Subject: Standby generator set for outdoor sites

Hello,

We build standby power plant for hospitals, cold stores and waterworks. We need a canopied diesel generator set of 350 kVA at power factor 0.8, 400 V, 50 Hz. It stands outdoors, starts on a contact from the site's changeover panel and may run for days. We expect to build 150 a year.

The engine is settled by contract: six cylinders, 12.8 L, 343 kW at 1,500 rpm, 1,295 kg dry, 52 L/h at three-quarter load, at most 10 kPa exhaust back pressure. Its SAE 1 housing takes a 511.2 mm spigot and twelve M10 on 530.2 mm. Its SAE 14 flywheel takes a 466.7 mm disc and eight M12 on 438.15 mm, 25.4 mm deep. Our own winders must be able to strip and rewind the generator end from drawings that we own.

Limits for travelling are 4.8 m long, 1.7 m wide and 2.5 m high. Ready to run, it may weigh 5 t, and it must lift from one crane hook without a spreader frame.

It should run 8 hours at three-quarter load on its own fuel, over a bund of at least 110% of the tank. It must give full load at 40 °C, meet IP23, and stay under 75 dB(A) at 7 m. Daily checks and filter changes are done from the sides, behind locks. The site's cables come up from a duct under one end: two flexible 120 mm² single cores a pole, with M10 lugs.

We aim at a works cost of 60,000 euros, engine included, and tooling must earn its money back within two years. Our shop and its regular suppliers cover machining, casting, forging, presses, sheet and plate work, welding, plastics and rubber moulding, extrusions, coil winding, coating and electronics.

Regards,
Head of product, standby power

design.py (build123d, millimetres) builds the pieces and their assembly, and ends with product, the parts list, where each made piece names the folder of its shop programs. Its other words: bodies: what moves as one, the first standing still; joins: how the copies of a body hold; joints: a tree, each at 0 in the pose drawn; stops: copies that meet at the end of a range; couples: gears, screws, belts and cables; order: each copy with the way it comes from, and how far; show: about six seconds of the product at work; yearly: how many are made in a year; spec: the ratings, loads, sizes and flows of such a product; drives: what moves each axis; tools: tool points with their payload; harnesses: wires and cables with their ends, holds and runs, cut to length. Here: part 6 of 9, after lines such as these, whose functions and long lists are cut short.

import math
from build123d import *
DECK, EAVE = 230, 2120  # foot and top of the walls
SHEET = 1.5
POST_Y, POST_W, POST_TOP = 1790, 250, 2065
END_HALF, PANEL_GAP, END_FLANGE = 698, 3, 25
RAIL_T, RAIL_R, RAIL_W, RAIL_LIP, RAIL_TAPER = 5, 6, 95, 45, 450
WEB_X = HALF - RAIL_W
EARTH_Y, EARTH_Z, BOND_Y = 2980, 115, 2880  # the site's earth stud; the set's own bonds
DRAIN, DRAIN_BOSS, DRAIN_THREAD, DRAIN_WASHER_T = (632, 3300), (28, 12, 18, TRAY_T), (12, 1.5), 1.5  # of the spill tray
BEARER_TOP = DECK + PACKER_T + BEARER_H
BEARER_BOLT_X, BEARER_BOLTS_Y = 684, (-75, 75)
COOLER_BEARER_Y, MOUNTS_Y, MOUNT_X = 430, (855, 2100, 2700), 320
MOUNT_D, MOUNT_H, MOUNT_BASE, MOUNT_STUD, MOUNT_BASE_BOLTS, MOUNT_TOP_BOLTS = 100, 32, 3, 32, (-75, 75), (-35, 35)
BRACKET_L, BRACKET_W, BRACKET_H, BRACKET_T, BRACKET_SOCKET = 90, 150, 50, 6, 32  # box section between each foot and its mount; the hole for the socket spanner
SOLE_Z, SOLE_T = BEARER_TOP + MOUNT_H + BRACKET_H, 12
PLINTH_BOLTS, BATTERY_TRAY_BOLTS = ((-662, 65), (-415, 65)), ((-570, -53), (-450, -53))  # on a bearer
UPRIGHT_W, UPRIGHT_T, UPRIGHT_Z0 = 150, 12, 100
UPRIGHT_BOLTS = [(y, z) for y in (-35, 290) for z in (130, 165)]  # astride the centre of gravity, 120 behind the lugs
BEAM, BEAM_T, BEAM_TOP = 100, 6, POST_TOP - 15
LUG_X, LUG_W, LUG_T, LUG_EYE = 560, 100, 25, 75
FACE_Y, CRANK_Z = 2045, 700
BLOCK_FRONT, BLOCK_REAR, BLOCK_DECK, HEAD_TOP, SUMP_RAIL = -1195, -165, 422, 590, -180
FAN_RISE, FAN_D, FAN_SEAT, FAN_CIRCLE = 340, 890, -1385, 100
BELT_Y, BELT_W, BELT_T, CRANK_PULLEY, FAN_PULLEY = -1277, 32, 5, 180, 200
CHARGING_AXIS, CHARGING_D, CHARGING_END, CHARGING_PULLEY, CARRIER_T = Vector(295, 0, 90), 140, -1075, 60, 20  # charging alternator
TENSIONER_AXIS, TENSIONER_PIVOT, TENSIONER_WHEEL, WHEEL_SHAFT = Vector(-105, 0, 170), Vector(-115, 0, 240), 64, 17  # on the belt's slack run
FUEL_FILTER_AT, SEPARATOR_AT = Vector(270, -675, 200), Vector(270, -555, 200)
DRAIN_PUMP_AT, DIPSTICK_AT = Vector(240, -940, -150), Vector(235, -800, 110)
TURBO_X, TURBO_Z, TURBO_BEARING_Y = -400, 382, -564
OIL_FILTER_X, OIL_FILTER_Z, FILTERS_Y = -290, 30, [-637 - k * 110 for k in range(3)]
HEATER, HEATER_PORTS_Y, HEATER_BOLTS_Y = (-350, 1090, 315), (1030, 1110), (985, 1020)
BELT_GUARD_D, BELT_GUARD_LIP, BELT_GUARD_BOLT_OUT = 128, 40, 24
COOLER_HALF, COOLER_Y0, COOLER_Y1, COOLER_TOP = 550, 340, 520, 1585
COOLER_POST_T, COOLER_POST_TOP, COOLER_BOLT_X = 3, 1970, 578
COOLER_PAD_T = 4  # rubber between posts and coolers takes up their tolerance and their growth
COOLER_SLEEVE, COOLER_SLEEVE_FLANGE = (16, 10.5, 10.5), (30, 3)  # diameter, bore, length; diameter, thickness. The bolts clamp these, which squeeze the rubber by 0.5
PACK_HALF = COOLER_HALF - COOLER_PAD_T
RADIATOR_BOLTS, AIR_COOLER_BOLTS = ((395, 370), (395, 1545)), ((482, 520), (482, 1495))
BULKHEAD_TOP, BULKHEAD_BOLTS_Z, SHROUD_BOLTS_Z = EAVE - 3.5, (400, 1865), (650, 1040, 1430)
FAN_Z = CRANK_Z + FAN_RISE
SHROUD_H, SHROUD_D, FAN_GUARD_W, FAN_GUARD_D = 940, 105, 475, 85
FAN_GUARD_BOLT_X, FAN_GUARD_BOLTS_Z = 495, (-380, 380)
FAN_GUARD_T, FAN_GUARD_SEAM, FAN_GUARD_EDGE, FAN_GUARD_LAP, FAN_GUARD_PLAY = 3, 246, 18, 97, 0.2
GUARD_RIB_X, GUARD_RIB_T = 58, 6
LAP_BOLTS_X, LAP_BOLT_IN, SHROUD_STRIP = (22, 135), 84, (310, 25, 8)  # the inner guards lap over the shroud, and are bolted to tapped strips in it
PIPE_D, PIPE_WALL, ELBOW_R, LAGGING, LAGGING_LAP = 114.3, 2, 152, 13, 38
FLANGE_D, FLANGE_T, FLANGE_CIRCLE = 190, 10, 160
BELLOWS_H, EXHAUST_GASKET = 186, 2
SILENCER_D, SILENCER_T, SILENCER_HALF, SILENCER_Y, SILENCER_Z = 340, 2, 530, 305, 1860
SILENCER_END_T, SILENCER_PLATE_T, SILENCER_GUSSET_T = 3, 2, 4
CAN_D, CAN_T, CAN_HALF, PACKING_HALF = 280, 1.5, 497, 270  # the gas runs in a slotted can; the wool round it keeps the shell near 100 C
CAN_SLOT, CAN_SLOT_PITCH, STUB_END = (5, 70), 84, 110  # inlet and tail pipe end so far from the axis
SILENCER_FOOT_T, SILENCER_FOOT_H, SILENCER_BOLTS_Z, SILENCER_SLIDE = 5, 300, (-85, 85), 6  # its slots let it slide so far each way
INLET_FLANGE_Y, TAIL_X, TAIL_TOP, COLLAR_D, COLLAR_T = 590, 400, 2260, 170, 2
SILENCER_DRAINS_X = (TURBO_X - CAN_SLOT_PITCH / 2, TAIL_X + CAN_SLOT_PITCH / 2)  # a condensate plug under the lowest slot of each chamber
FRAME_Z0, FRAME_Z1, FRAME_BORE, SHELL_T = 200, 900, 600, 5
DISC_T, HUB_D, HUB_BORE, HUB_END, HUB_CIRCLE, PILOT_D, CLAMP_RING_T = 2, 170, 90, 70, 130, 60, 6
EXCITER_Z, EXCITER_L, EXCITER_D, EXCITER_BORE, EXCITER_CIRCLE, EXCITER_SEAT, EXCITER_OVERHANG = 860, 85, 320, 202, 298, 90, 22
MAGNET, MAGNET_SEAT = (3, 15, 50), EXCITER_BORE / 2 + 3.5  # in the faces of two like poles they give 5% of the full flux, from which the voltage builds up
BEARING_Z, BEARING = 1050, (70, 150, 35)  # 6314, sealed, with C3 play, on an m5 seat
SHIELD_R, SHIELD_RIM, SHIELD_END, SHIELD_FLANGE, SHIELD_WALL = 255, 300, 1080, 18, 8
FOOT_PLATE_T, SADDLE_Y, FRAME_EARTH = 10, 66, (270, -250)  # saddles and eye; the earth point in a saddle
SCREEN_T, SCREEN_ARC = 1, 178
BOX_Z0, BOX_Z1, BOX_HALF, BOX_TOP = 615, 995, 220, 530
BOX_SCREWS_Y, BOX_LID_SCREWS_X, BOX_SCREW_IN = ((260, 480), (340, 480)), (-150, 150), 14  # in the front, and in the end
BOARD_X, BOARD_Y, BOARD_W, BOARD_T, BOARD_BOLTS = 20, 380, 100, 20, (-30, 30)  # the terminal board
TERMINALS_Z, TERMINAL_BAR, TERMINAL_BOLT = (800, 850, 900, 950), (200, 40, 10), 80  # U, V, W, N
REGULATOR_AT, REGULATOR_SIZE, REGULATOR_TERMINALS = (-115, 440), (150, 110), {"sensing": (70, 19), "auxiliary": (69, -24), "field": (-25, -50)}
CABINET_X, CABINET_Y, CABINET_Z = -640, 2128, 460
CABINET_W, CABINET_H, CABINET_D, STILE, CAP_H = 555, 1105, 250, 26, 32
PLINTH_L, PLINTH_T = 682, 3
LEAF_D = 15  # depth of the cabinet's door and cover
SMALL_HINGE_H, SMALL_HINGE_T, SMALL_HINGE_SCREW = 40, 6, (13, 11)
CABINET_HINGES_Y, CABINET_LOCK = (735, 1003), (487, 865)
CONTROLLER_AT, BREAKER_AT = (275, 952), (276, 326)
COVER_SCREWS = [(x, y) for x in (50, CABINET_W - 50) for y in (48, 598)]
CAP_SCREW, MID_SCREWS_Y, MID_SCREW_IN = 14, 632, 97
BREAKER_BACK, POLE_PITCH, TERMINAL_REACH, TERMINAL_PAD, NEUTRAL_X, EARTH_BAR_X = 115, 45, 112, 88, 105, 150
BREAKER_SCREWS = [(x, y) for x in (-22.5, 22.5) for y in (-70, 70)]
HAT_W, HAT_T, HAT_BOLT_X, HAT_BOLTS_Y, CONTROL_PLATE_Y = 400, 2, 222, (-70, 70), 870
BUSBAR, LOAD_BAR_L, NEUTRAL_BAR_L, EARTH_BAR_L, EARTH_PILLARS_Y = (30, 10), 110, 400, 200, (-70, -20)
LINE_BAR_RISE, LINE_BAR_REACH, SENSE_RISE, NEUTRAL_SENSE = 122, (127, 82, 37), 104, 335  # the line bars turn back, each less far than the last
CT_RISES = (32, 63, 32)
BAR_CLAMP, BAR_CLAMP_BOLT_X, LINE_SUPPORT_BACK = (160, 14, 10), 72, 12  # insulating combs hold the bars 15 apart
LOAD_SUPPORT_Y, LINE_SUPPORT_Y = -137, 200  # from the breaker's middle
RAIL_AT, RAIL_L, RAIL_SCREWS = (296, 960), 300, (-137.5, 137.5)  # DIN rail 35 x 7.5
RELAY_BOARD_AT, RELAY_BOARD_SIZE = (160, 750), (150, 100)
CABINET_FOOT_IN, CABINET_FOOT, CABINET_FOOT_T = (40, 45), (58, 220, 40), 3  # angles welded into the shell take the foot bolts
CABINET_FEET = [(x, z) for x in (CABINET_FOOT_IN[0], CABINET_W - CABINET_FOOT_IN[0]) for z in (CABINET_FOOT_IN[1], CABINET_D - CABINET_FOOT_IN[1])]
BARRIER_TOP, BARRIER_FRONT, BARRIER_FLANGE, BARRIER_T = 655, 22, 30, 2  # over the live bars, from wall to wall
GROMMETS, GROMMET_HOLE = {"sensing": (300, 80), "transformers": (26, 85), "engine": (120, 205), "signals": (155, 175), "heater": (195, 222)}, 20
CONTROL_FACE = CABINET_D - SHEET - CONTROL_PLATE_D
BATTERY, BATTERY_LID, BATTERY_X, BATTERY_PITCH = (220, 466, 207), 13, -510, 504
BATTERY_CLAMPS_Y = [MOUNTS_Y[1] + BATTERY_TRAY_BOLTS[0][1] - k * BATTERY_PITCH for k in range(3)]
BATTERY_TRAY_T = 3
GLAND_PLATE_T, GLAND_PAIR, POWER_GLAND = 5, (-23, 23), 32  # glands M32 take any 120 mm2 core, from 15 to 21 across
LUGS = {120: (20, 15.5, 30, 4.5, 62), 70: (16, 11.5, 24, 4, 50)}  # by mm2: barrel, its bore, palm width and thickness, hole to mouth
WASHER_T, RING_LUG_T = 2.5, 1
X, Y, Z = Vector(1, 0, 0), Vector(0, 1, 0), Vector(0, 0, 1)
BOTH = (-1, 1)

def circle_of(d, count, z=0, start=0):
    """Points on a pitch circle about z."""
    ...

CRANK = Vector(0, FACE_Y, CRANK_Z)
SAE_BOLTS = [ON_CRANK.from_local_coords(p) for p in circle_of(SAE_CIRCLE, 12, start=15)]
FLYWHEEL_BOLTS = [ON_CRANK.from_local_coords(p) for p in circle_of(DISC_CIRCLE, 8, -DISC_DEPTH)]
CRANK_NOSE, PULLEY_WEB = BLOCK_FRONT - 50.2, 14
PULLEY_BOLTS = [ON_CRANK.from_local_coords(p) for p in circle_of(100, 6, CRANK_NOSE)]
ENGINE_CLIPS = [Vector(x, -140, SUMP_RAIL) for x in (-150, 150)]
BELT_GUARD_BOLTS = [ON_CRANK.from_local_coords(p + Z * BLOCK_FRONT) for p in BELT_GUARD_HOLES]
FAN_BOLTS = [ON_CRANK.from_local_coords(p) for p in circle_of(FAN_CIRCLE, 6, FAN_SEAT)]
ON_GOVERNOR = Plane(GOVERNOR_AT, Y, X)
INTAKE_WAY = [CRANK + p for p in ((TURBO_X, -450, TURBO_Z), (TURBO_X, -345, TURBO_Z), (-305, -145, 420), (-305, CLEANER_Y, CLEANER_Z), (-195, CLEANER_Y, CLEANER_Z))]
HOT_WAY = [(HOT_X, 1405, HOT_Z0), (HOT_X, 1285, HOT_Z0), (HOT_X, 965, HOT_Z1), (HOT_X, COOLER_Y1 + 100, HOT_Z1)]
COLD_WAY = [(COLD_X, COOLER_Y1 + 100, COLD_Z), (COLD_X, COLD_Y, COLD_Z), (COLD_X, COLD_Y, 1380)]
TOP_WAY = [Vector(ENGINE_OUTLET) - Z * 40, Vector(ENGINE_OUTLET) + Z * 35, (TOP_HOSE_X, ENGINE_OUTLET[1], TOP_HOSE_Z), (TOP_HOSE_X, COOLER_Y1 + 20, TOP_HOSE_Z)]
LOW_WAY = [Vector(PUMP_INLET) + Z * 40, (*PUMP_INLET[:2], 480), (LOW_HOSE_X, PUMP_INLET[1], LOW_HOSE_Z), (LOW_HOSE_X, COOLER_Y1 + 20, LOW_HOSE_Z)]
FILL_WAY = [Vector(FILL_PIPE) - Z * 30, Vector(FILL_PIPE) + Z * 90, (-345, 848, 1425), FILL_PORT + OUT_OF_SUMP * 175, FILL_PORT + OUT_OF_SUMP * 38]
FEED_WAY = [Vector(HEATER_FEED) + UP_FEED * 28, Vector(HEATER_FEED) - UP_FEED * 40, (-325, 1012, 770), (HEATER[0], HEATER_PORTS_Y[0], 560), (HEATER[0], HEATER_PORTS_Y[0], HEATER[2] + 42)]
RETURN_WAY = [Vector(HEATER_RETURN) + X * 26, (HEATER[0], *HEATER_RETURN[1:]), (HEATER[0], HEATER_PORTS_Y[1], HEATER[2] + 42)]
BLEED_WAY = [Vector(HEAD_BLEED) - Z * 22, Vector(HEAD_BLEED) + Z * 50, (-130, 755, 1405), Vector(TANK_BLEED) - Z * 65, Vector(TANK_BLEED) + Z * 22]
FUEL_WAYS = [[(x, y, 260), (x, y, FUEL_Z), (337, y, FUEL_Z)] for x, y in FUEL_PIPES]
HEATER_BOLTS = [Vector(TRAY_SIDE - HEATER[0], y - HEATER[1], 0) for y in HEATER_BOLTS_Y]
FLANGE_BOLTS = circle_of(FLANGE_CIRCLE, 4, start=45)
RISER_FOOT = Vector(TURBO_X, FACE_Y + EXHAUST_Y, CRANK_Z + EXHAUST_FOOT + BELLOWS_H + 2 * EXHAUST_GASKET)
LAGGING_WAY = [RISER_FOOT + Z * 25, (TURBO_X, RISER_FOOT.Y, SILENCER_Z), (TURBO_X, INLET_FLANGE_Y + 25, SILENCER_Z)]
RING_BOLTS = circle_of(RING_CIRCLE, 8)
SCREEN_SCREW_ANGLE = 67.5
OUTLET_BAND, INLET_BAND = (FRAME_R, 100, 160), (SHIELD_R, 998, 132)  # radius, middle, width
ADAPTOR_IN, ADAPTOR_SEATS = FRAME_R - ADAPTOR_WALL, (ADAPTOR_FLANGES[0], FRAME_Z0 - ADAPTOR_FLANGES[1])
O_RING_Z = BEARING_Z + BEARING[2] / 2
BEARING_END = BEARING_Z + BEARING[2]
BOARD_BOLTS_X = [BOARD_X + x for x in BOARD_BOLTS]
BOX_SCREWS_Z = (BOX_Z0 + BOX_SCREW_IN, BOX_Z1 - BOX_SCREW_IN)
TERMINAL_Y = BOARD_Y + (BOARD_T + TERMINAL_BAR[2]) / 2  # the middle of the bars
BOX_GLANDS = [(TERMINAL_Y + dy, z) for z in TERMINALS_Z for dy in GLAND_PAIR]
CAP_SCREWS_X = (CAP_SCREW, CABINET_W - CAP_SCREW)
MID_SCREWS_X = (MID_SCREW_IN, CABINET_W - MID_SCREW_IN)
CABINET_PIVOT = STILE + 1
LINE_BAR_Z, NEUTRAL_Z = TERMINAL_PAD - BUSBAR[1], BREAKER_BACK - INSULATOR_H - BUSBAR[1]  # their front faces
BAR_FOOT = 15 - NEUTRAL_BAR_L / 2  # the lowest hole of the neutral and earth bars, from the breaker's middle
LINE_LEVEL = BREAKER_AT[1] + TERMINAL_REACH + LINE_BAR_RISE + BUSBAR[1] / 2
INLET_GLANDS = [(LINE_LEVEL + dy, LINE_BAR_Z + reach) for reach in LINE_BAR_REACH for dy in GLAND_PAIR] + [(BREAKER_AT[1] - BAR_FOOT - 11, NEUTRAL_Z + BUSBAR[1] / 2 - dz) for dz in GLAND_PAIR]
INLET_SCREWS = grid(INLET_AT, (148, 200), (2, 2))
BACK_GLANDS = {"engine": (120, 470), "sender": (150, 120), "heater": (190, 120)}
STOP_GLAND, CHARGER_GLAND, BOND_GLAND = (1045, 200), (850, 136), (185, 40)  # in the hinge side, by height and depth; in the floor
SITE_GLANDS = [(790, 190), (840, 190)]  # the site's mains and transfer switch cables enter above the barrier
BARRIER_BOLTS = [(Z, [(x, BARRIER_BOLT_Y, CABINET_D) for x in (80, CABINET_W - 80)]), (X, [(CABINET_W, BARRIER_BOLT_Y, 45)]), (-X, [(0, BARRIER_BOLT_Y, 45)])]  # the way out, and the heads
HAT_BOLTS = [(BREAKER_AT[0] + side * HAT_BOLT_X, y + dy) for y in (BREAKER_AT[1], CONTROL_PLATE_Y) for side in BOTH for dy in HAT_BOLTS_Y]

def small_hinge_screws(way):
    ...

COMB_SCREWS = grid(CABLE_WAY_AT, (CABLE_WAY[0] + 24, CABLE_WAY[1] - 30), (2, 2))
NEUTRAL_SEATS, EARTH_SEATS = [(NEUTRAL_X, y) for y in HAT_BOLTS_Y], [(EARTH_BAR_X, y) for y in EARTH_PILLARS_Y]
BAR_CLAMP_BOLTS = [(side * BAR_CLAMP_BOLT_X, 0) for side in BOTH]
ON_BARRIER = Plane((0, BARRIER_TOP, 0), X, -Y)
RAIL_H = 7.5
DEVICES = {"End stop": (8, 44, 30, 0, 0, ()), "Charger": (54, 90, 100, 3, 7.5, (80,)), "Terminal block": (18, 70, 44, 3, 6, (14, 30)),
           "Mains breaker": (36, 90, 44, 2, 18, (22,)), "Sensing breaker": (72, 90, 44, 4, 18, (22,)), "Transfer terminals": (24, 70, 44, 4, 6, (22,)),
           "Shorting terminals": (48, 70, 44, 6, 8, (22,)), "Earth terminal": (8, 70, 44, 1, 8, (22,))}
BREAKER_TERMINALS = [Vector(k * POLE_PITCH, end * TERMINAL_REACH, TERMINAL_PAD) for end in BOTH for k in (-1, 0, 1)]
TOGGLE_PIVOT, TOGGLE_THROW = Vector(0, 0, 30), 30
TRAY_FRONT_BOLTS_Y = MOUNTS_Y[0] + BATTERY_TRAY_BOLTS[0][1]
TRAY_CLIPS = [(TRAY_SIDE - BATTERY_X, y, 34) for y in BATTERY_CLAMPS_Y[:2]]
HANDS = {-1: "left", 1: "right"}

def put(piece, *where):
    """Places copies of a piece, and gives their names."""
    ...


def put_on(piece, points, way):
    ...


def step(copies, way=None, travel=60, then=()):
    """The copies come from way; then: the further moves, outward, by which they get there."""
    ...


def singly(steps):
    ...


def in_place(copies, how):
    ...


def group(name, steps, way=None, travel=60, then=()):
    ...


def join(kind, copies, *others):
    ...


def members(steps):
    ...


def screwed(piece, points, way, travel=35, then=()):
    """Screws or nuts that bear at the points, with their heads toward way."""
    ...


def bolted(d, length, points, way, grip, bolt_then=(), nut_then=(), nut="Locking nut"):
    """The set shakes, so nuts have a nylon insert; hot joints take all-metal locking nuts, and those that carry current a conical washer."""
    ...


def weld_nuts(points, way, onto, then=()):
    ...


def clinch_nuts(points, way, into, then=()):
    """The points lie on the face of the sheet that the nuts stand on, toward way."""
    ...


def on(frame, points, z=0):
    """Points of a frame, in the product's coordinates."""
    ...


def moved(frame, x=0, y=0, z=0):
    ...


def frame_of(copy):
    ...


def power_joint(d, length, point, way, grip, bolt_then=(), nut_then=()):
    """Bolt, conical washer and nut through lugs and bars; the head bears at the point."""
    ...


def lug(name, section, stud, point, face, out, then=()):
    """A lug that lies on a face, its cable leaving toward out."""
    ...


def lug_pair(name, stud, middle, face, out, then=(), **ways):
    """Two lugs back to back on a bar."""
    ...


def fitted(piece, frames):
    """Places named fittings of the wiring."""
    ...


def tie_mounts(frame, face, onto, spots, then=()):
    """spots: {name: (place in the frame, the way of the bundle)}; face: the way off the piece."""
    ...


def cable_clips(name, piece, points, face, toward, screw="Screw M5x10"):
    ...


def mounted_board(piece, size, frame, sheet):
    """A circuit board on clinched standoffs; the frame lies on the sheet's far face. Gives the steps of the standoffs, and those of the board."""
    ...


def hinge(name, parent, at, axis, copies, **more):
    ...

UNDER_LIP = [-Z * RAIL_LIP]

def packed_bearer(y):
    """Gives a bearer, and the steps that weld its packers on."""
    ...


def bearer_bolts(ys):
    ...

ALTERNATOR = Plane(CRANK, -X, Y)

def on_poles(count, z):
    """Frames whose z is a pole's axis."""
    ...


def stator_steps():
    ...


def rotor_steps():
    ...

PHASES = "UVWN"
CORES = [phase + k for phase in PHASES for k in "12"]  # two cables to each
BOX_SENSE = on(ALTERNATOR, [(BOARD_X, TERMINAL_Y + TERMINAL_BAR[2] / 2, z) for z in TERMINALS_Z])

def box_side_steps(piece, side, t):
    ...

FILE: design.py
def terminal_box_steps():
    bars = on(ALTERNATOR, [(BOARD_X, TERMINAL_Y, z) for z in TERMINALS_Z])
    standoffs, regulator = mounted_board("Regulator board", REGULATOR_SIZE, moved(ALTERNATOR, *REGULATOR_AT, BOX_Z0), ["Box front-1"])
    board = put("Terminal board", Plane(CRANK + (-BOARD_X, 0, BOARD_Y + BOARD_T / 2), -X, -Z))
    steps = standoffs + step(board, Z, 200)
    for z, end in zip((BOX_Z0, BOX_Z1), BOTH):
        steps += screwed("Bolt M8x20", on(ALTERNATOR, [(x, BOARD_Y, z) for x in BOARD_BOLTS_X]), Y * end)
    steps += step(put("Terminal bar", *map(Pos, bars)), Z) + screwed("Bolt M8x30", [p + X * x for p in BOX_SENSE for x in BOARD_BOLTS], Z) + regulator
    steps += tie_mounts(ALTERNATOR, Z, board, {name: ((x, BOARD_Y + BOARD_T / 2, BOX_Z0 + 100), -Y) for name, x in (("box sense", BOARD_X), ("box auxiliary", -15))})
    steps += tie_mounts(ALTERNATOR, -Z, board, {f"box field {k}": ((-18, BOARD_Y - BOARD_T / 2, z), -Y) for k, z in enumerate((757, 685), 1)})
    for phase, bar in zip(PHASES[::-1], bars[::-1]):  # from the box's end forward, so that a spanner reaches each nut
        steps += lug_pair(f"winding {phase}", 12, bar + X * TERMINAL_BOLT, Z, X)
    return steps + screwed("Screw M5x10", [p + Z * RING_LUG_T for p in BOX_SENSE], Z) + box_side_steps("Box side", 1, SHEET) + box_side_steps("Box outlet side", -1, GLAND_PLATE_T)


def through_windows(piece, points, way, travel):
    """Bolts inside the adaptor, each passed in by the nearest air window."""
    angles = [45 * round(math.degrees(math.atan2(CRANK_Z - p.Z, p.X)) / 45) for p in points]
    return [s for p, angle in zip(points, angles) for s in screwed(piece, [p], way, travel, [X.rotate(Axis.Y, angle) * 120])]


def engine_copies(at):
    """The engine as it is delivered, but for its crank and fan hub."""
    engine = put("Engine block", at) + put("Oil filter", *[at * Pos(OIL_FILTER_X, y, OIL_FILTER_Z) for y in FILTERS_Y]) + put("Governor", at * ON_GOVERNOR.location)
    for piece in ("Sump", "Valve cover", "Exhaust manifold", "Exhaust bend", "Compressor", "Air cleaner", "Cleaner bracket", "Starter", "Engine loom"):
        engine += put(piece, at)
    for piece, seat in (("Charging alternator", CHARGING_AXIS), ("Fuel filter", FUEL_FILTER_AT), ("Water separator", SEPARATOR_AT), ("Drain pump", DRAIN_PUMP_AT), ("Dipstick", DIPSTICK_AT)):
        engine += put(piece, at * Pos(seat))
    for piece, axis in (("Charging pulley", CHARGING_AXIS), ("Tensioner wheel", TENSIONER_AXIS)):
        engine += put(piece, at * Pos(axis))
        hinge(piece.lower(), "frame", CRANK + axis + Y * BELT_Y, Y, engine[-1:])
    return engine


HOOD = moved(ALTERNATOR, z=BLOCK_FRONT - BELT_GUARD_D)


def hood_bolts(side, then=()):
    return screwed("Bolt M8x16", [CRANK + p - Y * SHEET for p in BELT_GUARD_BOLTS if p.X * side > 0], -Y, then=then)


def power_unit_steps():
    at, engine_at = ALTERNATOR.location, Pos(CRANK)
    rotor = rotor_steps()
    bearing = put("Bearing inner ring", at * Pos(0, 0, BEARING_Z)) + put("Bearing outer ring", at * Pos(0, 0, BEARING_Z))
    join("press", bearing[:1], ["Shaft-1"])
    circlip = step(join("snap", put("Circlip", at * Pos(0, 0, BEARING_END)), ["Shaft-1"]), Y, 20)
    casting, field = put("Rear shield", at), put("Exciter field core", at)
    shield = step(casting) + step(put("Wave washer", at * Pos(0, 0, BEARING_Z + BEARING[2])), -Y, 200)
    shield += step(join("press", put("O-ring", at * Pos(0, 0, O_RING_Z)), casting, bearing[1:]), -Y, 200)  # it lies in its groove, squeezed by a sixth
    magnets = put("Exciter magnet", *[at * Pos(side * (MAGNET_SEAT - MAGNET[0] / 2), 0, EXCITER_Z) for side in BOTH])
    shield += group("exciter field", step(field) + step(join("glue", magnets, field), -Y) + in_place(join("glue", put("Exciter field coil", *on_poles(8, EXCITER_Z + EXCITER_L / 2)), field), "wound"), -Y, 100)
    shield += screwed("Cap screw M8x100", on(ALTERNATOR, circle_of(EXCITER_CIRCLE, 4, EXCITER_Z, 22.5)), -Y, 105)
    alternator = stator_steps() + step(put("Adaptor", at), -Y) + through_windows("Bolt M12x30", on(ALTERNATOR, RING_BOLTS, ADAPTOR_SEATS[1]), -Y, 60)
    alternator += group("rotor", rotor + step(bearing, Y) + circlip, -Y, 1120)
    alternator += group("rear shield", shield, Y, 260) + screwed("Bolt M12x35", on(ALTERNATOR, RING_BOLTS, FRAME_Z1 + SHIELD_FLANGE), Y, 40) + terminal_box_steps()

    engine = engine_copies(engine_at)
    crank, hub = put("Crankshaft", engine_at) + put("Crank pulley", engine_at), put("Fan hub", engine_at * Pos(0, 0, FAN_RISE))
    fan_axis = CRANK + Z * FAN_RISE
    fan = step(put("Fan", Plane(fan_axis + Y * FAN_SEAT, -X, Y)), -Y) + screwed("Bolt M8x20", [fan_axis + p - Y * 6 for p in FAN_BOLTS], -Y)
    coupling = through_windows("Bolt M12x25", [CRANK + p + Y * 2 * DISC_T for p in FLYWHEEL_BOLTS], Y, 81)
    pulley = screwed("Bolt M16x35", [CRANK + p - Y * PULLEY_WEB for p in PULLEY_BOLTS], -Y, 70)
    steps = step(engine + crank + hub) + pulley + in_place(put("Fan belt", engine_at * Pos(0, BELT_Y)), "wound")  # the endless belt is looped on with the tensioner held back
    steps += step(put("Tensioner guard", HOOD), -Y, 220) + hood_bolts(-1) + fan
    steps += group("alternator", alternator, Y, 450) + through_windows("Bolt M10x35", [CRANK + p + Y * ADAPTOR_SEATS[0] for p in SAE_BOLTS], Y, 80) + coupling
    for side in BOTH:
        for piece, (r, middle, _) in (("Outlet screen", OUTLET_BAND), ("Inlet screen", INLET_BAND)):
            steps += step(put(piece, at * Rot(Z=90 + 90 * side)), X * side, 320)
            for end in BOTH:
                way = (X * side).rotate(Axis.Y, end * SCREEN_SCREW_ANGLE)
                steps += screwed("Bolt M6x10", [CRANK + Y * middle + way * (r + SCREEN_T)], way)
    steps += cable_clips("starter clip", "Cable clip 13", [CRANK + p for p in ENGINE_CLIPS], -Z, -Y)
    hinge("crank", "frame", CRANK, Y, crank + members(pulley + rotor + circlip + coupling) + bearing[:1])
    hinge("fan", "frame", fan_axis + Y * BELT_Y, Y, hub + members(fan))
    steps = group("power unit", steps, Z, 400)
    for side in BOTH:
        soles = [(side * MOUNT_X, y + dy, SOLE_Z + SOLE_T) for y in MOUNTS_Y for dy in MOUNT_TOP_BOLTS]
        steps += singly(bolted(12, 35, soles, Z, SOLE_T + BRACKET_T, nut_then=[X * side * 70]))
    return steps


def cooler_post_bolts(zs, sheets):
    rows = [[(side * COOLER_BOLT_X, COOLER_Y1 + sheets, z) for z in zs] for side in BOTH]
    return [s for row in rows for s in bolted(8, 20, row, Y, sheets + COOLER_POST_T, nut_then=[-Y * 60])]


def silencer_steps():
    axis = Plane((0, SILENCER_Y, SILENCER_Z), Y, X)
    across = lambda side, x: Plane(axis.origin + X * side * x, Y, X * side)
    core, can, shell = (put(f"Silencer {name}", axis) for name in ("core", "can", "shell"))
    plates = put("Silencer plate", *[across(side, PACKING_HALF) for side in BOTH])
    inside = step(core) + step(join("weld", plates[:1], core), -X) + step(put("Silencer packing", axis), X, 2 * CAN_HALF)
    inside += step(join("weld", plates[1:], core), X) + step(join("weld", can, plates), X, 2 * CAN_HALF)
    inside += [s for side in BOTH for s in step(join("weld", put("Can end", across(side, CAN_HALF - 2 * SILENCER_PLATE_T)), can), X * side)]
    inside += step(put("Silencer jacket", axis), X, 2 * SILENCER_HALF) + [s for side in BOTH for s in step(put("Silencer pad", across(side, CAN_HALF)), X * side)]
    inlet, inlet_flange = put("Silencer inlet", Plane((TURBO_X, INLET_FLANGE_Y - FLANGE_T / 2, SILENCER_Z), X, -Y)), put("Exhaust flange", Plane((TURBO_X, INLET_FLANGE_Y, SILENCER_Z), X, -Y))
    steps = step(shell) + group("silencer can", inside, X, 2 * SILENCER_HALF)
    steps += step(join("weld", inlet, shell), Y, 80) + step(join("weld", put("Tail pipe", Pos(TAIL_X, SILENCER_Y, SILENCER_Z + STUB_END)), shell), Z, 80) + step(join("weld", inlet_flange, inlet), Y)
    for side in BOTH:
        steps += step(join("weld", put("Silencer gusset", across(side, side * TURBO_X - SILENCER_GUSSET_T / 2)), shell, inlet), Z * side, 120)
        steps += step(join("weld", put("Inlet collar", Plane((TURBO_X, COOLER_Y1 + SHEET / 2, SILENCER_Z), X * side, Y)), inlet), X * side, 100)
        end = join("weld", put("Silencer end", across(side, SILENCER_HALF - SILENCER_END_T)), shell)
        steps += step(end, X * side) + step(join("weld", put("Silencer foot", Plane((side * SILENCER_HALF, COOLER_Y0, SILENCER_Z), X * side, -Y)), end), X * side)
    drains = [Plane((x, SILENCER_Y, SILENCER_Z - SILENCER_D / 2), X, -Z) for x in SILENCER_DRAINS_X]
    steps += step(join("weld", put("Condensate boss", *drains), shell), -Z)
    for piece, seat in (("Drain washer", DRAIN_BOSS[1]), ("Drain plug", DRAIN_BOSS[1] + DRAIN_WASHER_T)):
        steps += step(put(piece, *[moved(drain, z=seat) for drain in drains]), -Z)
    fixed, sliding = ([Vector(side * COOLER_BOLT_X, COOLER_Y0 - SILENCER_FOOT_T, SILENCER_Z + z) for z in SILENCER_BOLTS_Z] for side in BOTH)
    grip = SILENCER_FOOT_T + COOLER_POST_T
    steps = group("silencer", steps, -Y, 300) + bolted(10, 25, fixed, -Y, grip, nut="All-metal nut")
    return steps + screwed("Sliding foot screw", sliding, -Y) + screwed("All-metal nut M10", [p + Y * grip for p in sliding], Y, 18)  # only their spring washers press this foot


def guard_steps(face):
    """The guards go in by the ways by which they leave the finished set for a change of belt. face: the y of the shroud's."""
    steps = step(put("Belt guard", HOOD), -Y, 43, [X * 390, Y * 143, X * 500]) + step(put("Pulley guard", HOOD), -Y, 30, [X * 270, Y * 130, X * 300]) + hood_bolts(1, [-Y * 45, X * 600])
    for side in BOTH:
        frame, out = Plane((0, face + FAN_GUARD_D, FAN_Z), X * side, -Y), [Y * 100, Vector(0, 180, 80), X * side * 400]
        inner = put("Inner fan guard", frame)
        rib = put("Guard rib", Plane(frame.from_local_coords((GUARD_RIB_X - GUARD_RIB_T / 2, 0, (FAN_GUARD_EDGE + FAN_GUARD_T) / 2)), Y, X * side))
        steps += group(f"{HANDS[side]} fan guard", step(inner) + step(join("weld", rib, inner), -Y, 200), X * side, 450, out)
        for end in BOTH:
            heads = [(side * x, face - LAP_BOLT_IN, FAN_Z + end * (SHROUD_H / 2 + FAN_GUARD_PLAY + FAN_GUARD_T)) for x in LAP_BOLTS_X]
            steps += screwed("Bolt M8x16", heads, Z * end, 18)
        steps += step(put("Fan guard", frame), X * side, 180, out)
        steps += screwed("Bolt M8x16", [(side * FAN_GUARD_BOLT_X, face + FAN_GUARD_T, FAN_Z + z) for z in FAN_GUARD_BOLTS_Z], Y)
    return steps


def cooling_steps():
    bearer, frame = packed_bearer(COOLER_BEARER_Y)
    fixings = []
    for side, hand in HANDS.items():
        frame += step(join("weld", put(f"Cooler post {hand}", Plane((side * COOLER_HALF, COOLER_BEARER_Y, 0), Y * side, X * side)), bearer), Z)
        fixings += step(put("Cooler pad", Plane((side * (COOLER_HALF - COOLER_PAD_T / 2) - COOLER_PAD_T / 2, COOLER_BEARER_Y, 0), Y, X)), -Y, 200)
        seats = lambda x, bolts=RADIATOR_BOLTS + AIR_COOLER_BOLTS: [(side * x, y, z) for y, z in bolts]
        flanges = PACK_HALF + COOLER_SLEEVE[2]
        fixings += step(put_on("Cooler washer", seats(PACK_HALF, AIR_COOLER_BOLTS[:1]), X * side), Y, 80) + screwed("Cooler washer", seats(COOLER_HALF + COOLER_POST_T), X * side)
        fixings += screwed("Cooler sleeve", seats(flanges), X * side) + screwed("Bolt M10x30", seats(flanges + COOLER_SLEEVE_FLANGE[1]), X * side)
    frame += step([copy for piece in ("Radiator", "Charge air cooler", "Expansion tank") for copy in put(piece, Pos())], Y, 250) + fixings
    wall_y = COOLER_Y1 + SHEET
    face = wall_y + SHROUD_D
    bulkhead, shroud = put("Bulkhead", Plane((0, wall_y, 0), X, -Y)), put("Shroud", Plane((0, face, FAN_Z), X, -Y))
    frame += step(bulkhead, Y, 10, [Z * 1700]) + cooler_post_bolts(BULKHEAD_BOLTS_Z, SHEET) + silencer_steps()
    cowl = step(shroud) + weld_nuts([(side * FAN_GUARD_BOLT_X, face - SHEET, FAN_Z + z) for side in BOTH for z in FAN_GUARD_BOLTS_Z], -Y, shroud)
    strips = put("Shroud strip", *[Plane((0, face - LAP_BOLT_IN, FAN_Z + end * (SHROUD_H / 2 - SHEET)), X, -Z * end) for end in BOTH])
    frame += group("shroud", cowl + step(join("weld", strips, shroud), -Y), Y, 60, [X * 1300]) + cooler_post_bolts(SHROUD_BOLTS_Z, 2 * SHEET)
    frame += step(join("glue", put("Bulkhead top seal", Pos(0, wall_y - 14, BULKHEAD_TOP)), bulkhead), Z)
    for side in BOTH:
        frame += step(join("glue", put("Bulkhead side seal", Plane((side * END_HALF, wall_y - 14, (BEARER_TOP + BULKHEAD_TOP) / 2 - 8), Y, X * side)), bulkhead), X * side)
    return group("cooling frame", frame, -Y, 650) + bearer_bolts([COOLER_BEARER_Y]) + guard_steps(face)


def clipped(piece, way, d, ends, approach, at=None, kind="Hose clip"):
    way = [Vector(p) for p in way]
    copy = join("clamp", put(piece, at or Pos(way[0])), ends)
    inward = [(a, (b - a).normalized()) for a, b in (way[:2], way[:-3:-1])]
    clips = put(f"{kind} {d}", *[Plane(a + along * 14, Z if abs(along.X) > 0.5 else X * math.copysign(1, a.X), along) for a, along in inward])
    return step(copy, approach, 200) + in_place(join("clamp", clips, copy), "opened")


def flange_bolts(joint, *further):
    steps = []
    for p in on(joint, FLANGE_BOLTS):
        outward = (p - joint.origin) / 2
        steps += bolted(10, 35, [p + joint.z_dir * FLANGE_T], joint.z_dir, 2 * FLANGE_T + EXHAUST_GASKET, [outward, *further], [outward], "All-metal nut")
    return steps

def piping_steps():
    steps = []
    for piece, way, side, ends in (("Hot charge pipe", HOT_WAY, -1, ("Compressor-1", "Charge air cooler-1")), ("Cold charge pipe", COLD_WAY, 1, ("Charge air cooler-1", "Engine block-1"))):
        copy = put(piece, Pos(way[0]))
        steps += step(copy, X * side, 400)
        for (a, b), stub in zip((way[:2], way[:-3:-1]), ends):
            out = (Vector(a) - Vector(b)).normalized()
            steps += clipped("Hump hose", [Vector(a) - out * 40, Vector(a) + out * 80], 100, copy + [stub], X * side, Plane(Vector(a) + out * 20, z_dir=out), "T-bolt clamp")
    steps += clipped("Intake hose", INTAKE_WAY, 130, ["Compressor-1", "Air cleaner-1"], -X) + clipped("Bleed hose", BLEED_WAY, 19, ["Engine block-1", "Expansion tank-1"], -X)
    steps += clipped("Top hose", TOP_WAY, 60, ["Engine block-1", "Radiator-1"], -X) + clipped("Fill hose", FILL_WAY, 36, ["Engine block-1", "Expansion tank-1"], -X)
    for k, way in enumerate(FUEL_WAYS):
        steps += clipped("Fuel hose", way, 19, [f"Dip pipe-{k + 1}", "Engine block-1"], X)

    riser, elbow = put("Exhaust riser", Pos(RISER_FOOT + Z * FLANGE_T / 2)), put("Exhaust elbow", Pos(TURBO_X, RISER_FOOT.Y - ELBOW_R, SILENCER_Z - ELBOW_R))
    joint = Plane((TURBO_X, INLET_FLANGE_Y + EXHAUST_GASKET, SILENCER_Z), X, Y)
    run = put("Exhaust run", moved(joint, z=FLANGE_T / 2))
    exhaust = step(elbow) + step(join("weld", riser, elbow), -Z) + step(join("weld", run, elbow), -Y)
    exhaust += step(join("weld", put("Exhaust flange", Pos(RISER_FOOT)), riser), -Z) + step(join("weld", put("Exhaust flange", joint), run), -Y)
    foot, head = Plane(RISER_FOOT - Z * (BELLOWS_H + 2 * EXHAUST_GASKET), X, -Z), Plane(RISER_FOOT, X, Z)
    gaskets = put("Exhaust gasket", *[moved(face, z=-EXHAUST_GASKET) for face in (foot, head, joint)])
    steps += step(gaskets[:1], Z) + step(put("Bellows", Pos(foot.origin + Z * EXHAUST_GASKET)), Z) + flange_bolts(foot, -Z * 170)
    steps += step(gaskets[1:2], Z) + step(gaskets[2:], Y) + group("exhaust pipe", exhaust, -X, 400) + flange_bolts(head) + flange_bolts(joint)
    lagging = put("Lagging", Pos(LAGGING_WAY[0]))
    bands = put("Hose clip 140", moved(head, z=45), moved(head, z=85), moved(joint, z=45))
    return steps + in_place(lagging, "wound") + in_place(join("clamp", bands, lagging), "opened")


def battery_steps():
    floor = BEARER_TOP + BATTERY_TRAY_T
    tray = put("Battery tray", Pos(BATTERY_X, 0, BEARER_TOP))
    carrier = step(tray) + weld_nuts([(x, y, BEARER_TOP) for x, _ in BATTERY_TRAY_BOLTS for y in BATTERY_CLAMPS_Y[1:]], -Z, tray)
    carrier += step(put("Coolant heater", Pos(HEATER)), X) + screwed("Bolt M8x16", [p + HEATER - X * BATTERY_TRAY_T for p in HEATER_BOLTS], -X)
    carrier += cable_clips("heater clip", "Cable clip 7", on(frame_of(tray[0]), TRAY_CLIPS), X, -Z, "Screw M5x6")
    steps = clipped("Bottom hose", LOW_WAY, 60, ["Engine block-1", "Radiator-1"], -X) + group("battery tray", carrier, -X, 500)
    steps += screwed("Bolt M8x20", [(x, TRAY_FRONT_BOLTS_Y, floor) for x, _ in BATTERY_TRAY_BOLTS], Z)
    for piece, way in (("Heater feed hose", FEED_WAY), ("Heater return hose", RETURN_WAY)):
        steps += clipped(piece, way, 24, ["Engine block-1", "Coolant heater-1"], -X)
    steps += step(put("Battery", *[Pos(BATTERY_X, y - BATTERY_PITCH / 2, floor) for y in BATTERY_CLAMPS_Y[:2]]), Z)
    steps += step(put("Battery clamp", *[Pos(BATTERY_X, y, floor) for y in BATTERY_CLAMPS_Y]), Z, 60, [-X * 250])
    return steps + screwed("Bolt M8x35", [(x, y, floor + 16) for x, _ in BATTERY_TRAY_BOLTS for y in BATTERY_CLAMPS_Y], Z, 70, [-X * 250])


CABINET = Plane((CABINET_X, CABINET_Y, CABINET_Z), Y, X)
BREAKER = moved(CABINET, *BREAKER_AT)
BAR_SENSE = on(BREAKER, [(p.X, p.Y + SENSE_RISE, LINE_BAR_Z) for p in BREAKER_TERMINALS[3:]] + [(NEUTRAL_X, BAR_FOOT + NEUTRAL_SENSE, NEUTRAL_Z)])
INLET_SIDE = Plane(CABINET.from_local_coords((CABINET_W, 0, 0)), Z, Y)


def breaker_steps():
    at, pivot = BREAKER.location, BREAKER.from_local_coords(TOGGLE_PIVOT)
    toggle, bracket = put("Breaker toggle", at * Pos(TOGGLE_PIVOT) * Rot(X=-TOGGLE_THROW / 2)), put("Breaker bracket", at * Pos(0, 0, BREAKER_BACK))
    hinge("breaker toggle", "frame", pivot, Y, toggle, range=[0, TOGGLE_THROW], holds_by=["Breaker-1", *toggle])
    steps = step(bracket) + step(put("Breaker", at) + toggle, -X) + screwed("Bolt M6x12", on(BREAKER, BREAKER_SCREWS, BREAKER_BACK + HAT_T), X)
    pads = [p - Z * BUSBAR[1] for p in BREAKER_TERMINALS]
    steps += step(put("Load bar support", moved(BREAKER, 0, LOAD_SUPPORT_Y, LINE_BAR_Z)), -X, 120)
    steps += step(put("Load bar", *[at * Pos(p) * Rot(Z=180) for p in pads[:3]]), -X, 100)
    for phase, pad, up in zip(PHASES, pads[3:], CT_RISES):
        bar = put(f"Line bar {phase}", at * Pos(pad))
        steps += group(f"line {phase}", step(bar) + step(join("clamp", put("Current transformer", at * Pos(pad + Y * up)), bar), -Z, 110), -X, 200)
    steps += screwed("Terminal screw", on(BREAKER, pads), -X, 100) + step(put("Line bar support", moved(BREAKER, 0, LINE_SUPPORT_Y, LINE_BAR_Z)), X, 15, [Y * 200])
    for y, bolt, seat in ((LOAD_SUPPORT_Y, "Bolt M6x50", BREAKER_BACK + HAT_T), (LINE_SUPPORT_Y, "Bolt M6x30", TERMINAL_PAD + LINE_SUPPORT_BACK)):
        steps += step(put("Bar clamp", moved(BREAKER, 0, y, LINE_BAR_Z - BAR_CLAMP[2])), -X, 100) + screwed(bolt, on(moved(BREAKER, y=y), BAR_CLAMP_BOLTS, seat), X, 55)
    for support, seats, bar in (("Insulator", NEUTRAL_SEATS, "Neutral bar"), ("Earth pillar", EARTH_SEATS, "Earth bar")):
        steps += screwed(support, on(BREAKER, seats, BREAKER_BACK), -X) + screwed("Bolt M8x16", on(BREAKER, seats, BREAKER_BACK + HAT_T), X)
        steps += step(put(bar, at * Pos(seats[0][0], BAR_FOOT, NEUTRAL_Z)), -X) + screwed("Bolt M8x20", on(BREAKER, seats, NEUTRAL_Z), -X)
    link = on(BREAKER, [(x, BAR_FOOT + 30) for x in (NEUTRAL_X, EARTH_BAR_X)], NEUTRAL_Z - BUSBAR[1])
    steps += step(put("Earth link", Plane(link[0], -Z, X)), -X) + [s for p in link for s in power_joint(10, 35, p, -X, 2 * BUSBAR[1])]
    return steps + screwed("Screw M5x10", [p - X * RING_LUG_T for p in BAR_SENSE], -X) + tie_mounts(CABINET, -X, bracket, {"trip": ((165, 400, BREAKER_BACK), Z)})


def barrier_steps():
    top = Plane(CABINET.location * ON_BARRIER.location)
    sheet = put("Bar barrier", top)
    ties = tie_mounts(top, Z, sheet, {f"barrier {k}": ((x, 125), Y) for k, x in enumerate((130, 340), 1)})
    steps = group("barrier", step(sheet) + step(join("snap", put("Grommet", *[moved(top, *p) for p in GROMMETS.values()]), sheet), Z, 10) + ties, Z, 600)
    for way, heads in BARRIER_BOLTS:
        out = CABINET.from_local_coords(way) - CABINET.origin
        steps += bolted(8, 16, on(CABINET, heads), out, SHEET + BARRIER_T, nut_then=[out * -30 - Z * 40, -X * 300])
    return steps


def control_plate_steps():
    sheet, rail = put("Control plate", moved(CABINET, BREAKER_AT[0], CONTROL_PLATE_Y, CONTROL_FACE)), Plane(CABINET.from_local_coords((*RAIL_AT, CONTROL_FACE)), -Y, -X)
    standoffs, board = mounted_board("Relay board", RELAY_BOARD_SIZE, Plane(CABINET.from_local_coords((*RELAY_BOARD_AT, CONTROL_FACE + HAT_T)), -Y, -X), sheet)
    steps = step(sheet) + standoffs + board + step(put("DIN rail", rail), -X) + screwed("Screw M5x6", on(rail, [(x, 0) for x in RAIL_SCREWS], 1), -X)
    row = ["End stop", "Transfer terminals", "Charger", "Terminal block", "Mains breaker", "Terminal block", "Sensing breaker", "Shorting terminals", "Earth terminal", "End stop"]
    edge = sum(DEVICES[piece][0] for piece in row) / 2
    for piece in row:
        steps += step(join("clamp", put(piece, moved(rail, edge - DEVICES[piece][0] / 2, 0, RAIL_H)), ["DIN rail-1"]), Y, RAIL_L)
        edge -= DEVICES[piece][0]
    spots = {"plate 1": ((95, 900), Z), "plate 2": ((150, 1045), Y), "plate 3": ((275, 1045), Y), "plate 4": ((360, 1045), Y), "CT riser": ((407, 760), Z), "sensing": ((343, 760), Z), "heater 3": ((255, 760), Z), "stop 2": ((122, 880), Z)}
    return steps + tie_mounts(moved(CABINET, z=CONTROL_FACE), -X, sheet, spots)


DOOR_EARTH = CABINET.from_local_coords((478, 1010, SHEET))


def cabinet_door_steps():
    lock, screen = moved(CABINET, *CABINET_LOCK), moved(CABINET, *CONTROLLER_AT)
    pivots = [moved(CABINET, CABINET_PIVOT, y) for y in CABINET_HINGES_Y]
    door, knob = put("Cabinet door", CABINET), put("Lock knob", lock) + put("Lock tongue", lock)
    fixed = put("Cabinet hinge frame leaf", *pivots)
    steps = step(door) + step(join("weld", put_on("Weld stud M6x16", [DOOR_EARTH], X), door), X)
    steps += step(put("Controller", screen) + put("Controller display", moved(screen, 8, 28, -11.5)), -X)
    steps += step(put("Controller clip", *[moved(screen, side * 115.5, 0, SHEET) for side in BOTH]), X)
    steps += step(put("Lock barrel", lock) + knob[:1], -X) + step(put("Lock nut", moved(lock, z=SHEET)), X)
    for pivot, leaf in zip(pivots, fixed):
        steps += step([leaf] + put("Cabinet hinge door leaf", pivot), -X) + screwed("Screw M4x6", on(pivot, small_hinge_screws(1), SHEET), X)
    spots = {"door 0": ((395, 1052), -Y), "door 1": ((255, 1052), -Y), "door 2": ((120, 1035), -Y), "door 3": ((65, 965), -Z)}
    steps += screwed("Locking nut M6", [DOOR_EARTH + X * RING_LUG_T], X) + tie_mounts(moved(CABINET, z=SHEET), X, door, spots)
    hinge("cabinet door", "frame", pivots[0].origin - X * SMALL_HINGE_T, Z, [copy for copy in members(steps) if copy not in fixed + knob], range=[0, 155], holds_by="hand",
          after={"left rear latch": 90, "left rear door": 120, "cabinet lock": 90})
    hinge("cabinet lock", "cabinet door", lock.origin, X, knob, range=[0, 90], holds_by=["Lock barrel-1", knob[0]])
    return group("cabinet door", steps, -X) + screwed("Screw M4x6", [p for pivot in pivots for p in on(pivot, small_hinge_screws(-1), SHEET)], X) + step(knob[1:], X, 20)


def cabinet_steps():
    """Covers and plates over live bars, here and on the terminal box, are held and earthed by serrated screws M6 in clinch nuts, on lands that are masked bare."""
    middle, back = CABINET_W / 2, CABINET_D
    shell, plinth = put("Cabinet shell", CABINET.location * Pos(0, 0, back) * Rot(Y=180)), put("Plinth", Plane(CABINET.origin, Y, -Z))
    floor = Plane(CABINET.from_local_coords((middle, 0, back / 2)), Y, Z)
    feet = on(CABINET, [(x, 0, z) for x, z in CABINET_FEET])
    box = step(shell) + step(join("weld", put("Lock keeper", moved(CABINET, CABINET_W - STILE + LEAF_D / 2 + 2, CABINET_LOCK[1], SHEET)), shell), X)
    box += step(join("weld", put("Cabinet foot", *[Plane(floor.origin + Z * SHEET - Y * way * middle, Y * way, Z) for way in BOTH]), shell), -Z)
    box += clinch_nuts(on(INLET_SIDE, INLET_SCREWS, -SHEET), -Y, shell)
    box += tie_mounts(CABINET, -Y, shell, {"stop 3": ((0, STOP_GLAND[0], 75), X)})
    box += tie_mounts(moved(CABINET, z=back - SHEET), -X, shell, {f"{cable} {k + 1}": ((BACK_GLANDS[cable][0], y), Z) for cable in ("sender", "heater") for k, y in enumerate((450, 570))})
    box += group("breaker", breaker_steps(), -Z, 620) + barrier_steps() + group("control plate", control_plate_steps(), Z, 450)
    box += tie_mounts(moved(CABINET, SHEET), Y, shell, {"side 1": ((0, 770, 50), -Z), "side 2": ((0, 718, 112), X), "side 3": ((0, 545, 130), -Z)}, [Y * 40, -X * 300])
    box += step(put("Inlet plate", INLET_SIDE), Y) + screwed("Serrated screw", on(INLET_SIDE, INLET_SCREWS, GLAND_PLATE_T), Y)
    seats = {cable: moved(CABINET, *p, back) for cable, p in BACK_GLANDS.items()} | {cable: Plane(CABINET.from_local_coords((0, *p)), Z, -Y) for cable, p in (("stop", STOP_GLAND), ("charger", CHARGER_GLAND))}
    seats |= {f"site {k + 1}": moved(INLET_SIDE, *p) for k, p in enumerate(SITE_GLANDS)}
    for (cable, seat), size in zip(seats.items(), ("M20 for 11", "M16 for 6", "M16 for 7", "M16 for 6", "M16 for 7", "M16 for 7", "M16 for 7")):
        box += step(fitted(f"Gland {size}", {f"{cable} gland": seat}), seat.z_dir) + screwed(f"Gland nut {size[:3]}", on(seat, [(0, 0)], -SHEET), -seat.z_dir, 15)
    box += bolted(8, 16, on(CABINET, HAT_BOLTS, back), X, SHEET + HAT_T)
    cleats = put("Cover cleat", moved(CABINET, middle, CAP_SCREW, SHEET), moved(CABINET, middle, MID_SCREWS_Y, SHEET).location * Rot(Z=180))
    for k, (cleat, way_in) in enumerate(zip(cleats, ((-Z, 80), (Z, 120, [X * 17, Z * 420])))):  # the upper one comes down past the lock keeper
        box += group(f"cover cleat {k + 1}", step([cleat]) + clinch_nuts(on(CABINET, COVER_SCREWS[k::2], 2 * SHEET), X, [cleat]), *way_in)
    box += step(put("Mid rail", CABINET), -X) + screwed("Tapping screw", on(CABINET, [(x, MID_SCREWS_Y) for x in CAP_SCREWS_X + MID_SCREWS_X]), -X) + cabinet_door_steps()
    tray, comb, bond = put("Cabinet floor", floor), put("Cable comb", moved(floor, z=SHEET)), floor.from_local_coords(BOND_GLAND)
    bottom = step(tray) + clinch_nuts(on(floor, COMB_SCREWS), -Z, tray) + step(comb, Z) + step(join("glue", put("Cable curtain", moved(floor, z=SHEET + GLAND_PLATE_T)), comb), Z)
    bottom += screwed("Serrated screw", on(floor, COMB_SCREWS, SHEET + GLAND_PLATE_T), Z)
    bottom += step(fitted("Gland M32 for 17", {"bond gland": Plane(bond, X, -Z)}), -Z) + screwed("Gland nut M32", [bond + Z * SHEET], Z)
    box += group("cabinet floor", bottom, -Z) + step(put("Cabinet top", Plane(floor.origin + Z * CABINET_H, Y, -Z)), Z)
    for z, way in ((-SHEET, -X), (back + SHEET, X)):
        box += screwed("Tapping screw", on(CABINET, [(x, y) for x in CAP_SCREWS_X for y in (CAP_SCREW, CABINET_H - CAP_SCREW)], z), way)
    steps = group("plinth", step(plinth) + weld_nuts([p - Z * PLINTH_T for p in feet], -Z, plinth), -X, 400)
    steps += screwed("Bolt M8x20", [(x, y + dy, BEARER_TOP + PLINTH_T) for y in MOUNTS_Y[1:] for x, dy in PLINTH_BOLTS], Z)
    return steps + group("cabinet", box, Z) + screwed("Bolt M8x20", [p + Z * (SHEET + CABINET_FOOT_T) for p in feet], Z, 85, [-X * 300])


def power_cable_steps():
    """The cables are drawn through their glands, and their lugs crimped on and bolted down."""
    box_face = BOX_HALF - SHEET + GLAND_PLATE_T
    steps = step(fitted("Gland M32 for 17", {f"box gland {core}": Plane(CRANK + (-box_face, z, y), Y, -X) for core, (y, z) in zip(CORES, BOX_GLANDS)}), -X, 20)
    steps += step(fitted("Gland M32 for 17", {f"inlet gland {core}": Plane(p, X, Y) for core, p in zip(CORES, on(INLET_SIDE, INLET_GLANDS, GLAND_PLATE_T))}), Y, 20)
    for phase, z in zip(PHASES, TERMINALS_Z):
        steps += lug_pair(f"box {phase}", 12, ALTERNATOR.from_local_coords((BOARD_X + TERMINAL_BOLT, TERMINAL_Y, z)), Z, -X, [-X * 40, Z * 150], nut_then=[-X * 88, Z * 150])
    for phase, pad, reach in zip(PHASES, BREAKER_TERMINALS[3:], LINE_BAR_REACH):
        eye, aside = CABINET.from_local_coords((BREAKER_AT[0] + pad.X, LINE_LEVEL, LINE_BAR_Z + reach)), [Y * (170 - pad.X), -Z * 90]
        steps += lug_pair(f"line {phase}", 10, eye, Z, Y, aside, bolt_then=[Z * 20, *aside], nut_then=aside)
    steps += lug_pair("line N", 10, BREAKER.from_local_coords((NEUTRAL_X, -BAR_FOOT, NEUTRAL_Z + BUSBAR[1] / 2)), -X, Y, [Y * 60], nut_then=[Y * 85])
    steps += step(put("Box lid", Plane(CRANK + Z * (BOX_TOP + SHEET), -X, -Z)), Z)
    steps += screwed("Serrated screw", [CRANK + (x, z, BOX_TOP + SHEET) for x in BOX_LID_SCREWS_X for z in BOX_SCREWS_Z], Z)

    palm, bar = LUGS[120][3], BREAKER.from_local_coords((EARTH_BAR_X, BAR_FOOT, NEUTRAL_Z + BUSBAR[1]))
    saddle = Vector(FRAME_EARTH[0], MOUNTS_Y[2] + SADDLE_Y + FOOT_PLATE_T / 2, CRANK_Z + FRAME_EARTH[1])
    steps += lug("earth bar", 120, 10, bar, X, (-Z).rotate(Axis.X, 20), [Y * 60]) + bolted(10, 30, [bar - X * BUSBAR[1]], -X, BUSBAR[1] + palm, nut_then=[Y * 60], nut="Washer nut")
    steps += lug("frame", 120, 10, saddle, Y, X) + bolted(10, 30, [saddle + Y * palm], Y, FOOT_PLATE_T + palm, nut="Washer nut")
    for side, hand in HANDS.items():
        rail = Vector(side * BEARER_BOLT_X, BOND_Y, DECK)
        steps += lug(f"{hand} rail", 120, 10, rail, Z, -X * side) + bolted(10, 25, [rail + Z * palm], Z, RAIL_T + palm, nut_then=UNDER_LIP, nut="Washer nut")
    return steps + step(put("Breaker cover", CABINET), -X) + screwed("Cover screw", on(CABINET, COVER_SCREWS), -X)


def portal_steps():
    beam = put("Portal beam", Pos(0, POST_Y, BEAM_TOP - BEAM / 2))
    steps, bolts = step(beam), []
    for side in BOTH:
        steps += step(join("weld", put("Portal upright", Plane((side * (WEB_X - UPRIGHT_T / 2) - UPRIGHT_T / 2, POST_Y, UPRIGHT_Z0), Y, X)), beam), X * side)
        bolts += screwed("Bolt M12x16", [(side * (WEB_X + RAIL_T), POST_Y + y, z) for y, z in UPRIGHT_BOLTS], X * side)  # their tips stay inside the upright, clear of the tank
    steps += step(join("weld", put("Lifting lug", *[Plane((side * LUG_X, POST_Y + LUG_T / 2, BEAM_TOP), X, -Y) for side in BOTH]), beam), Z)
    return group("portal", steps, -Y, 120, [Z * 2200]) + bolts
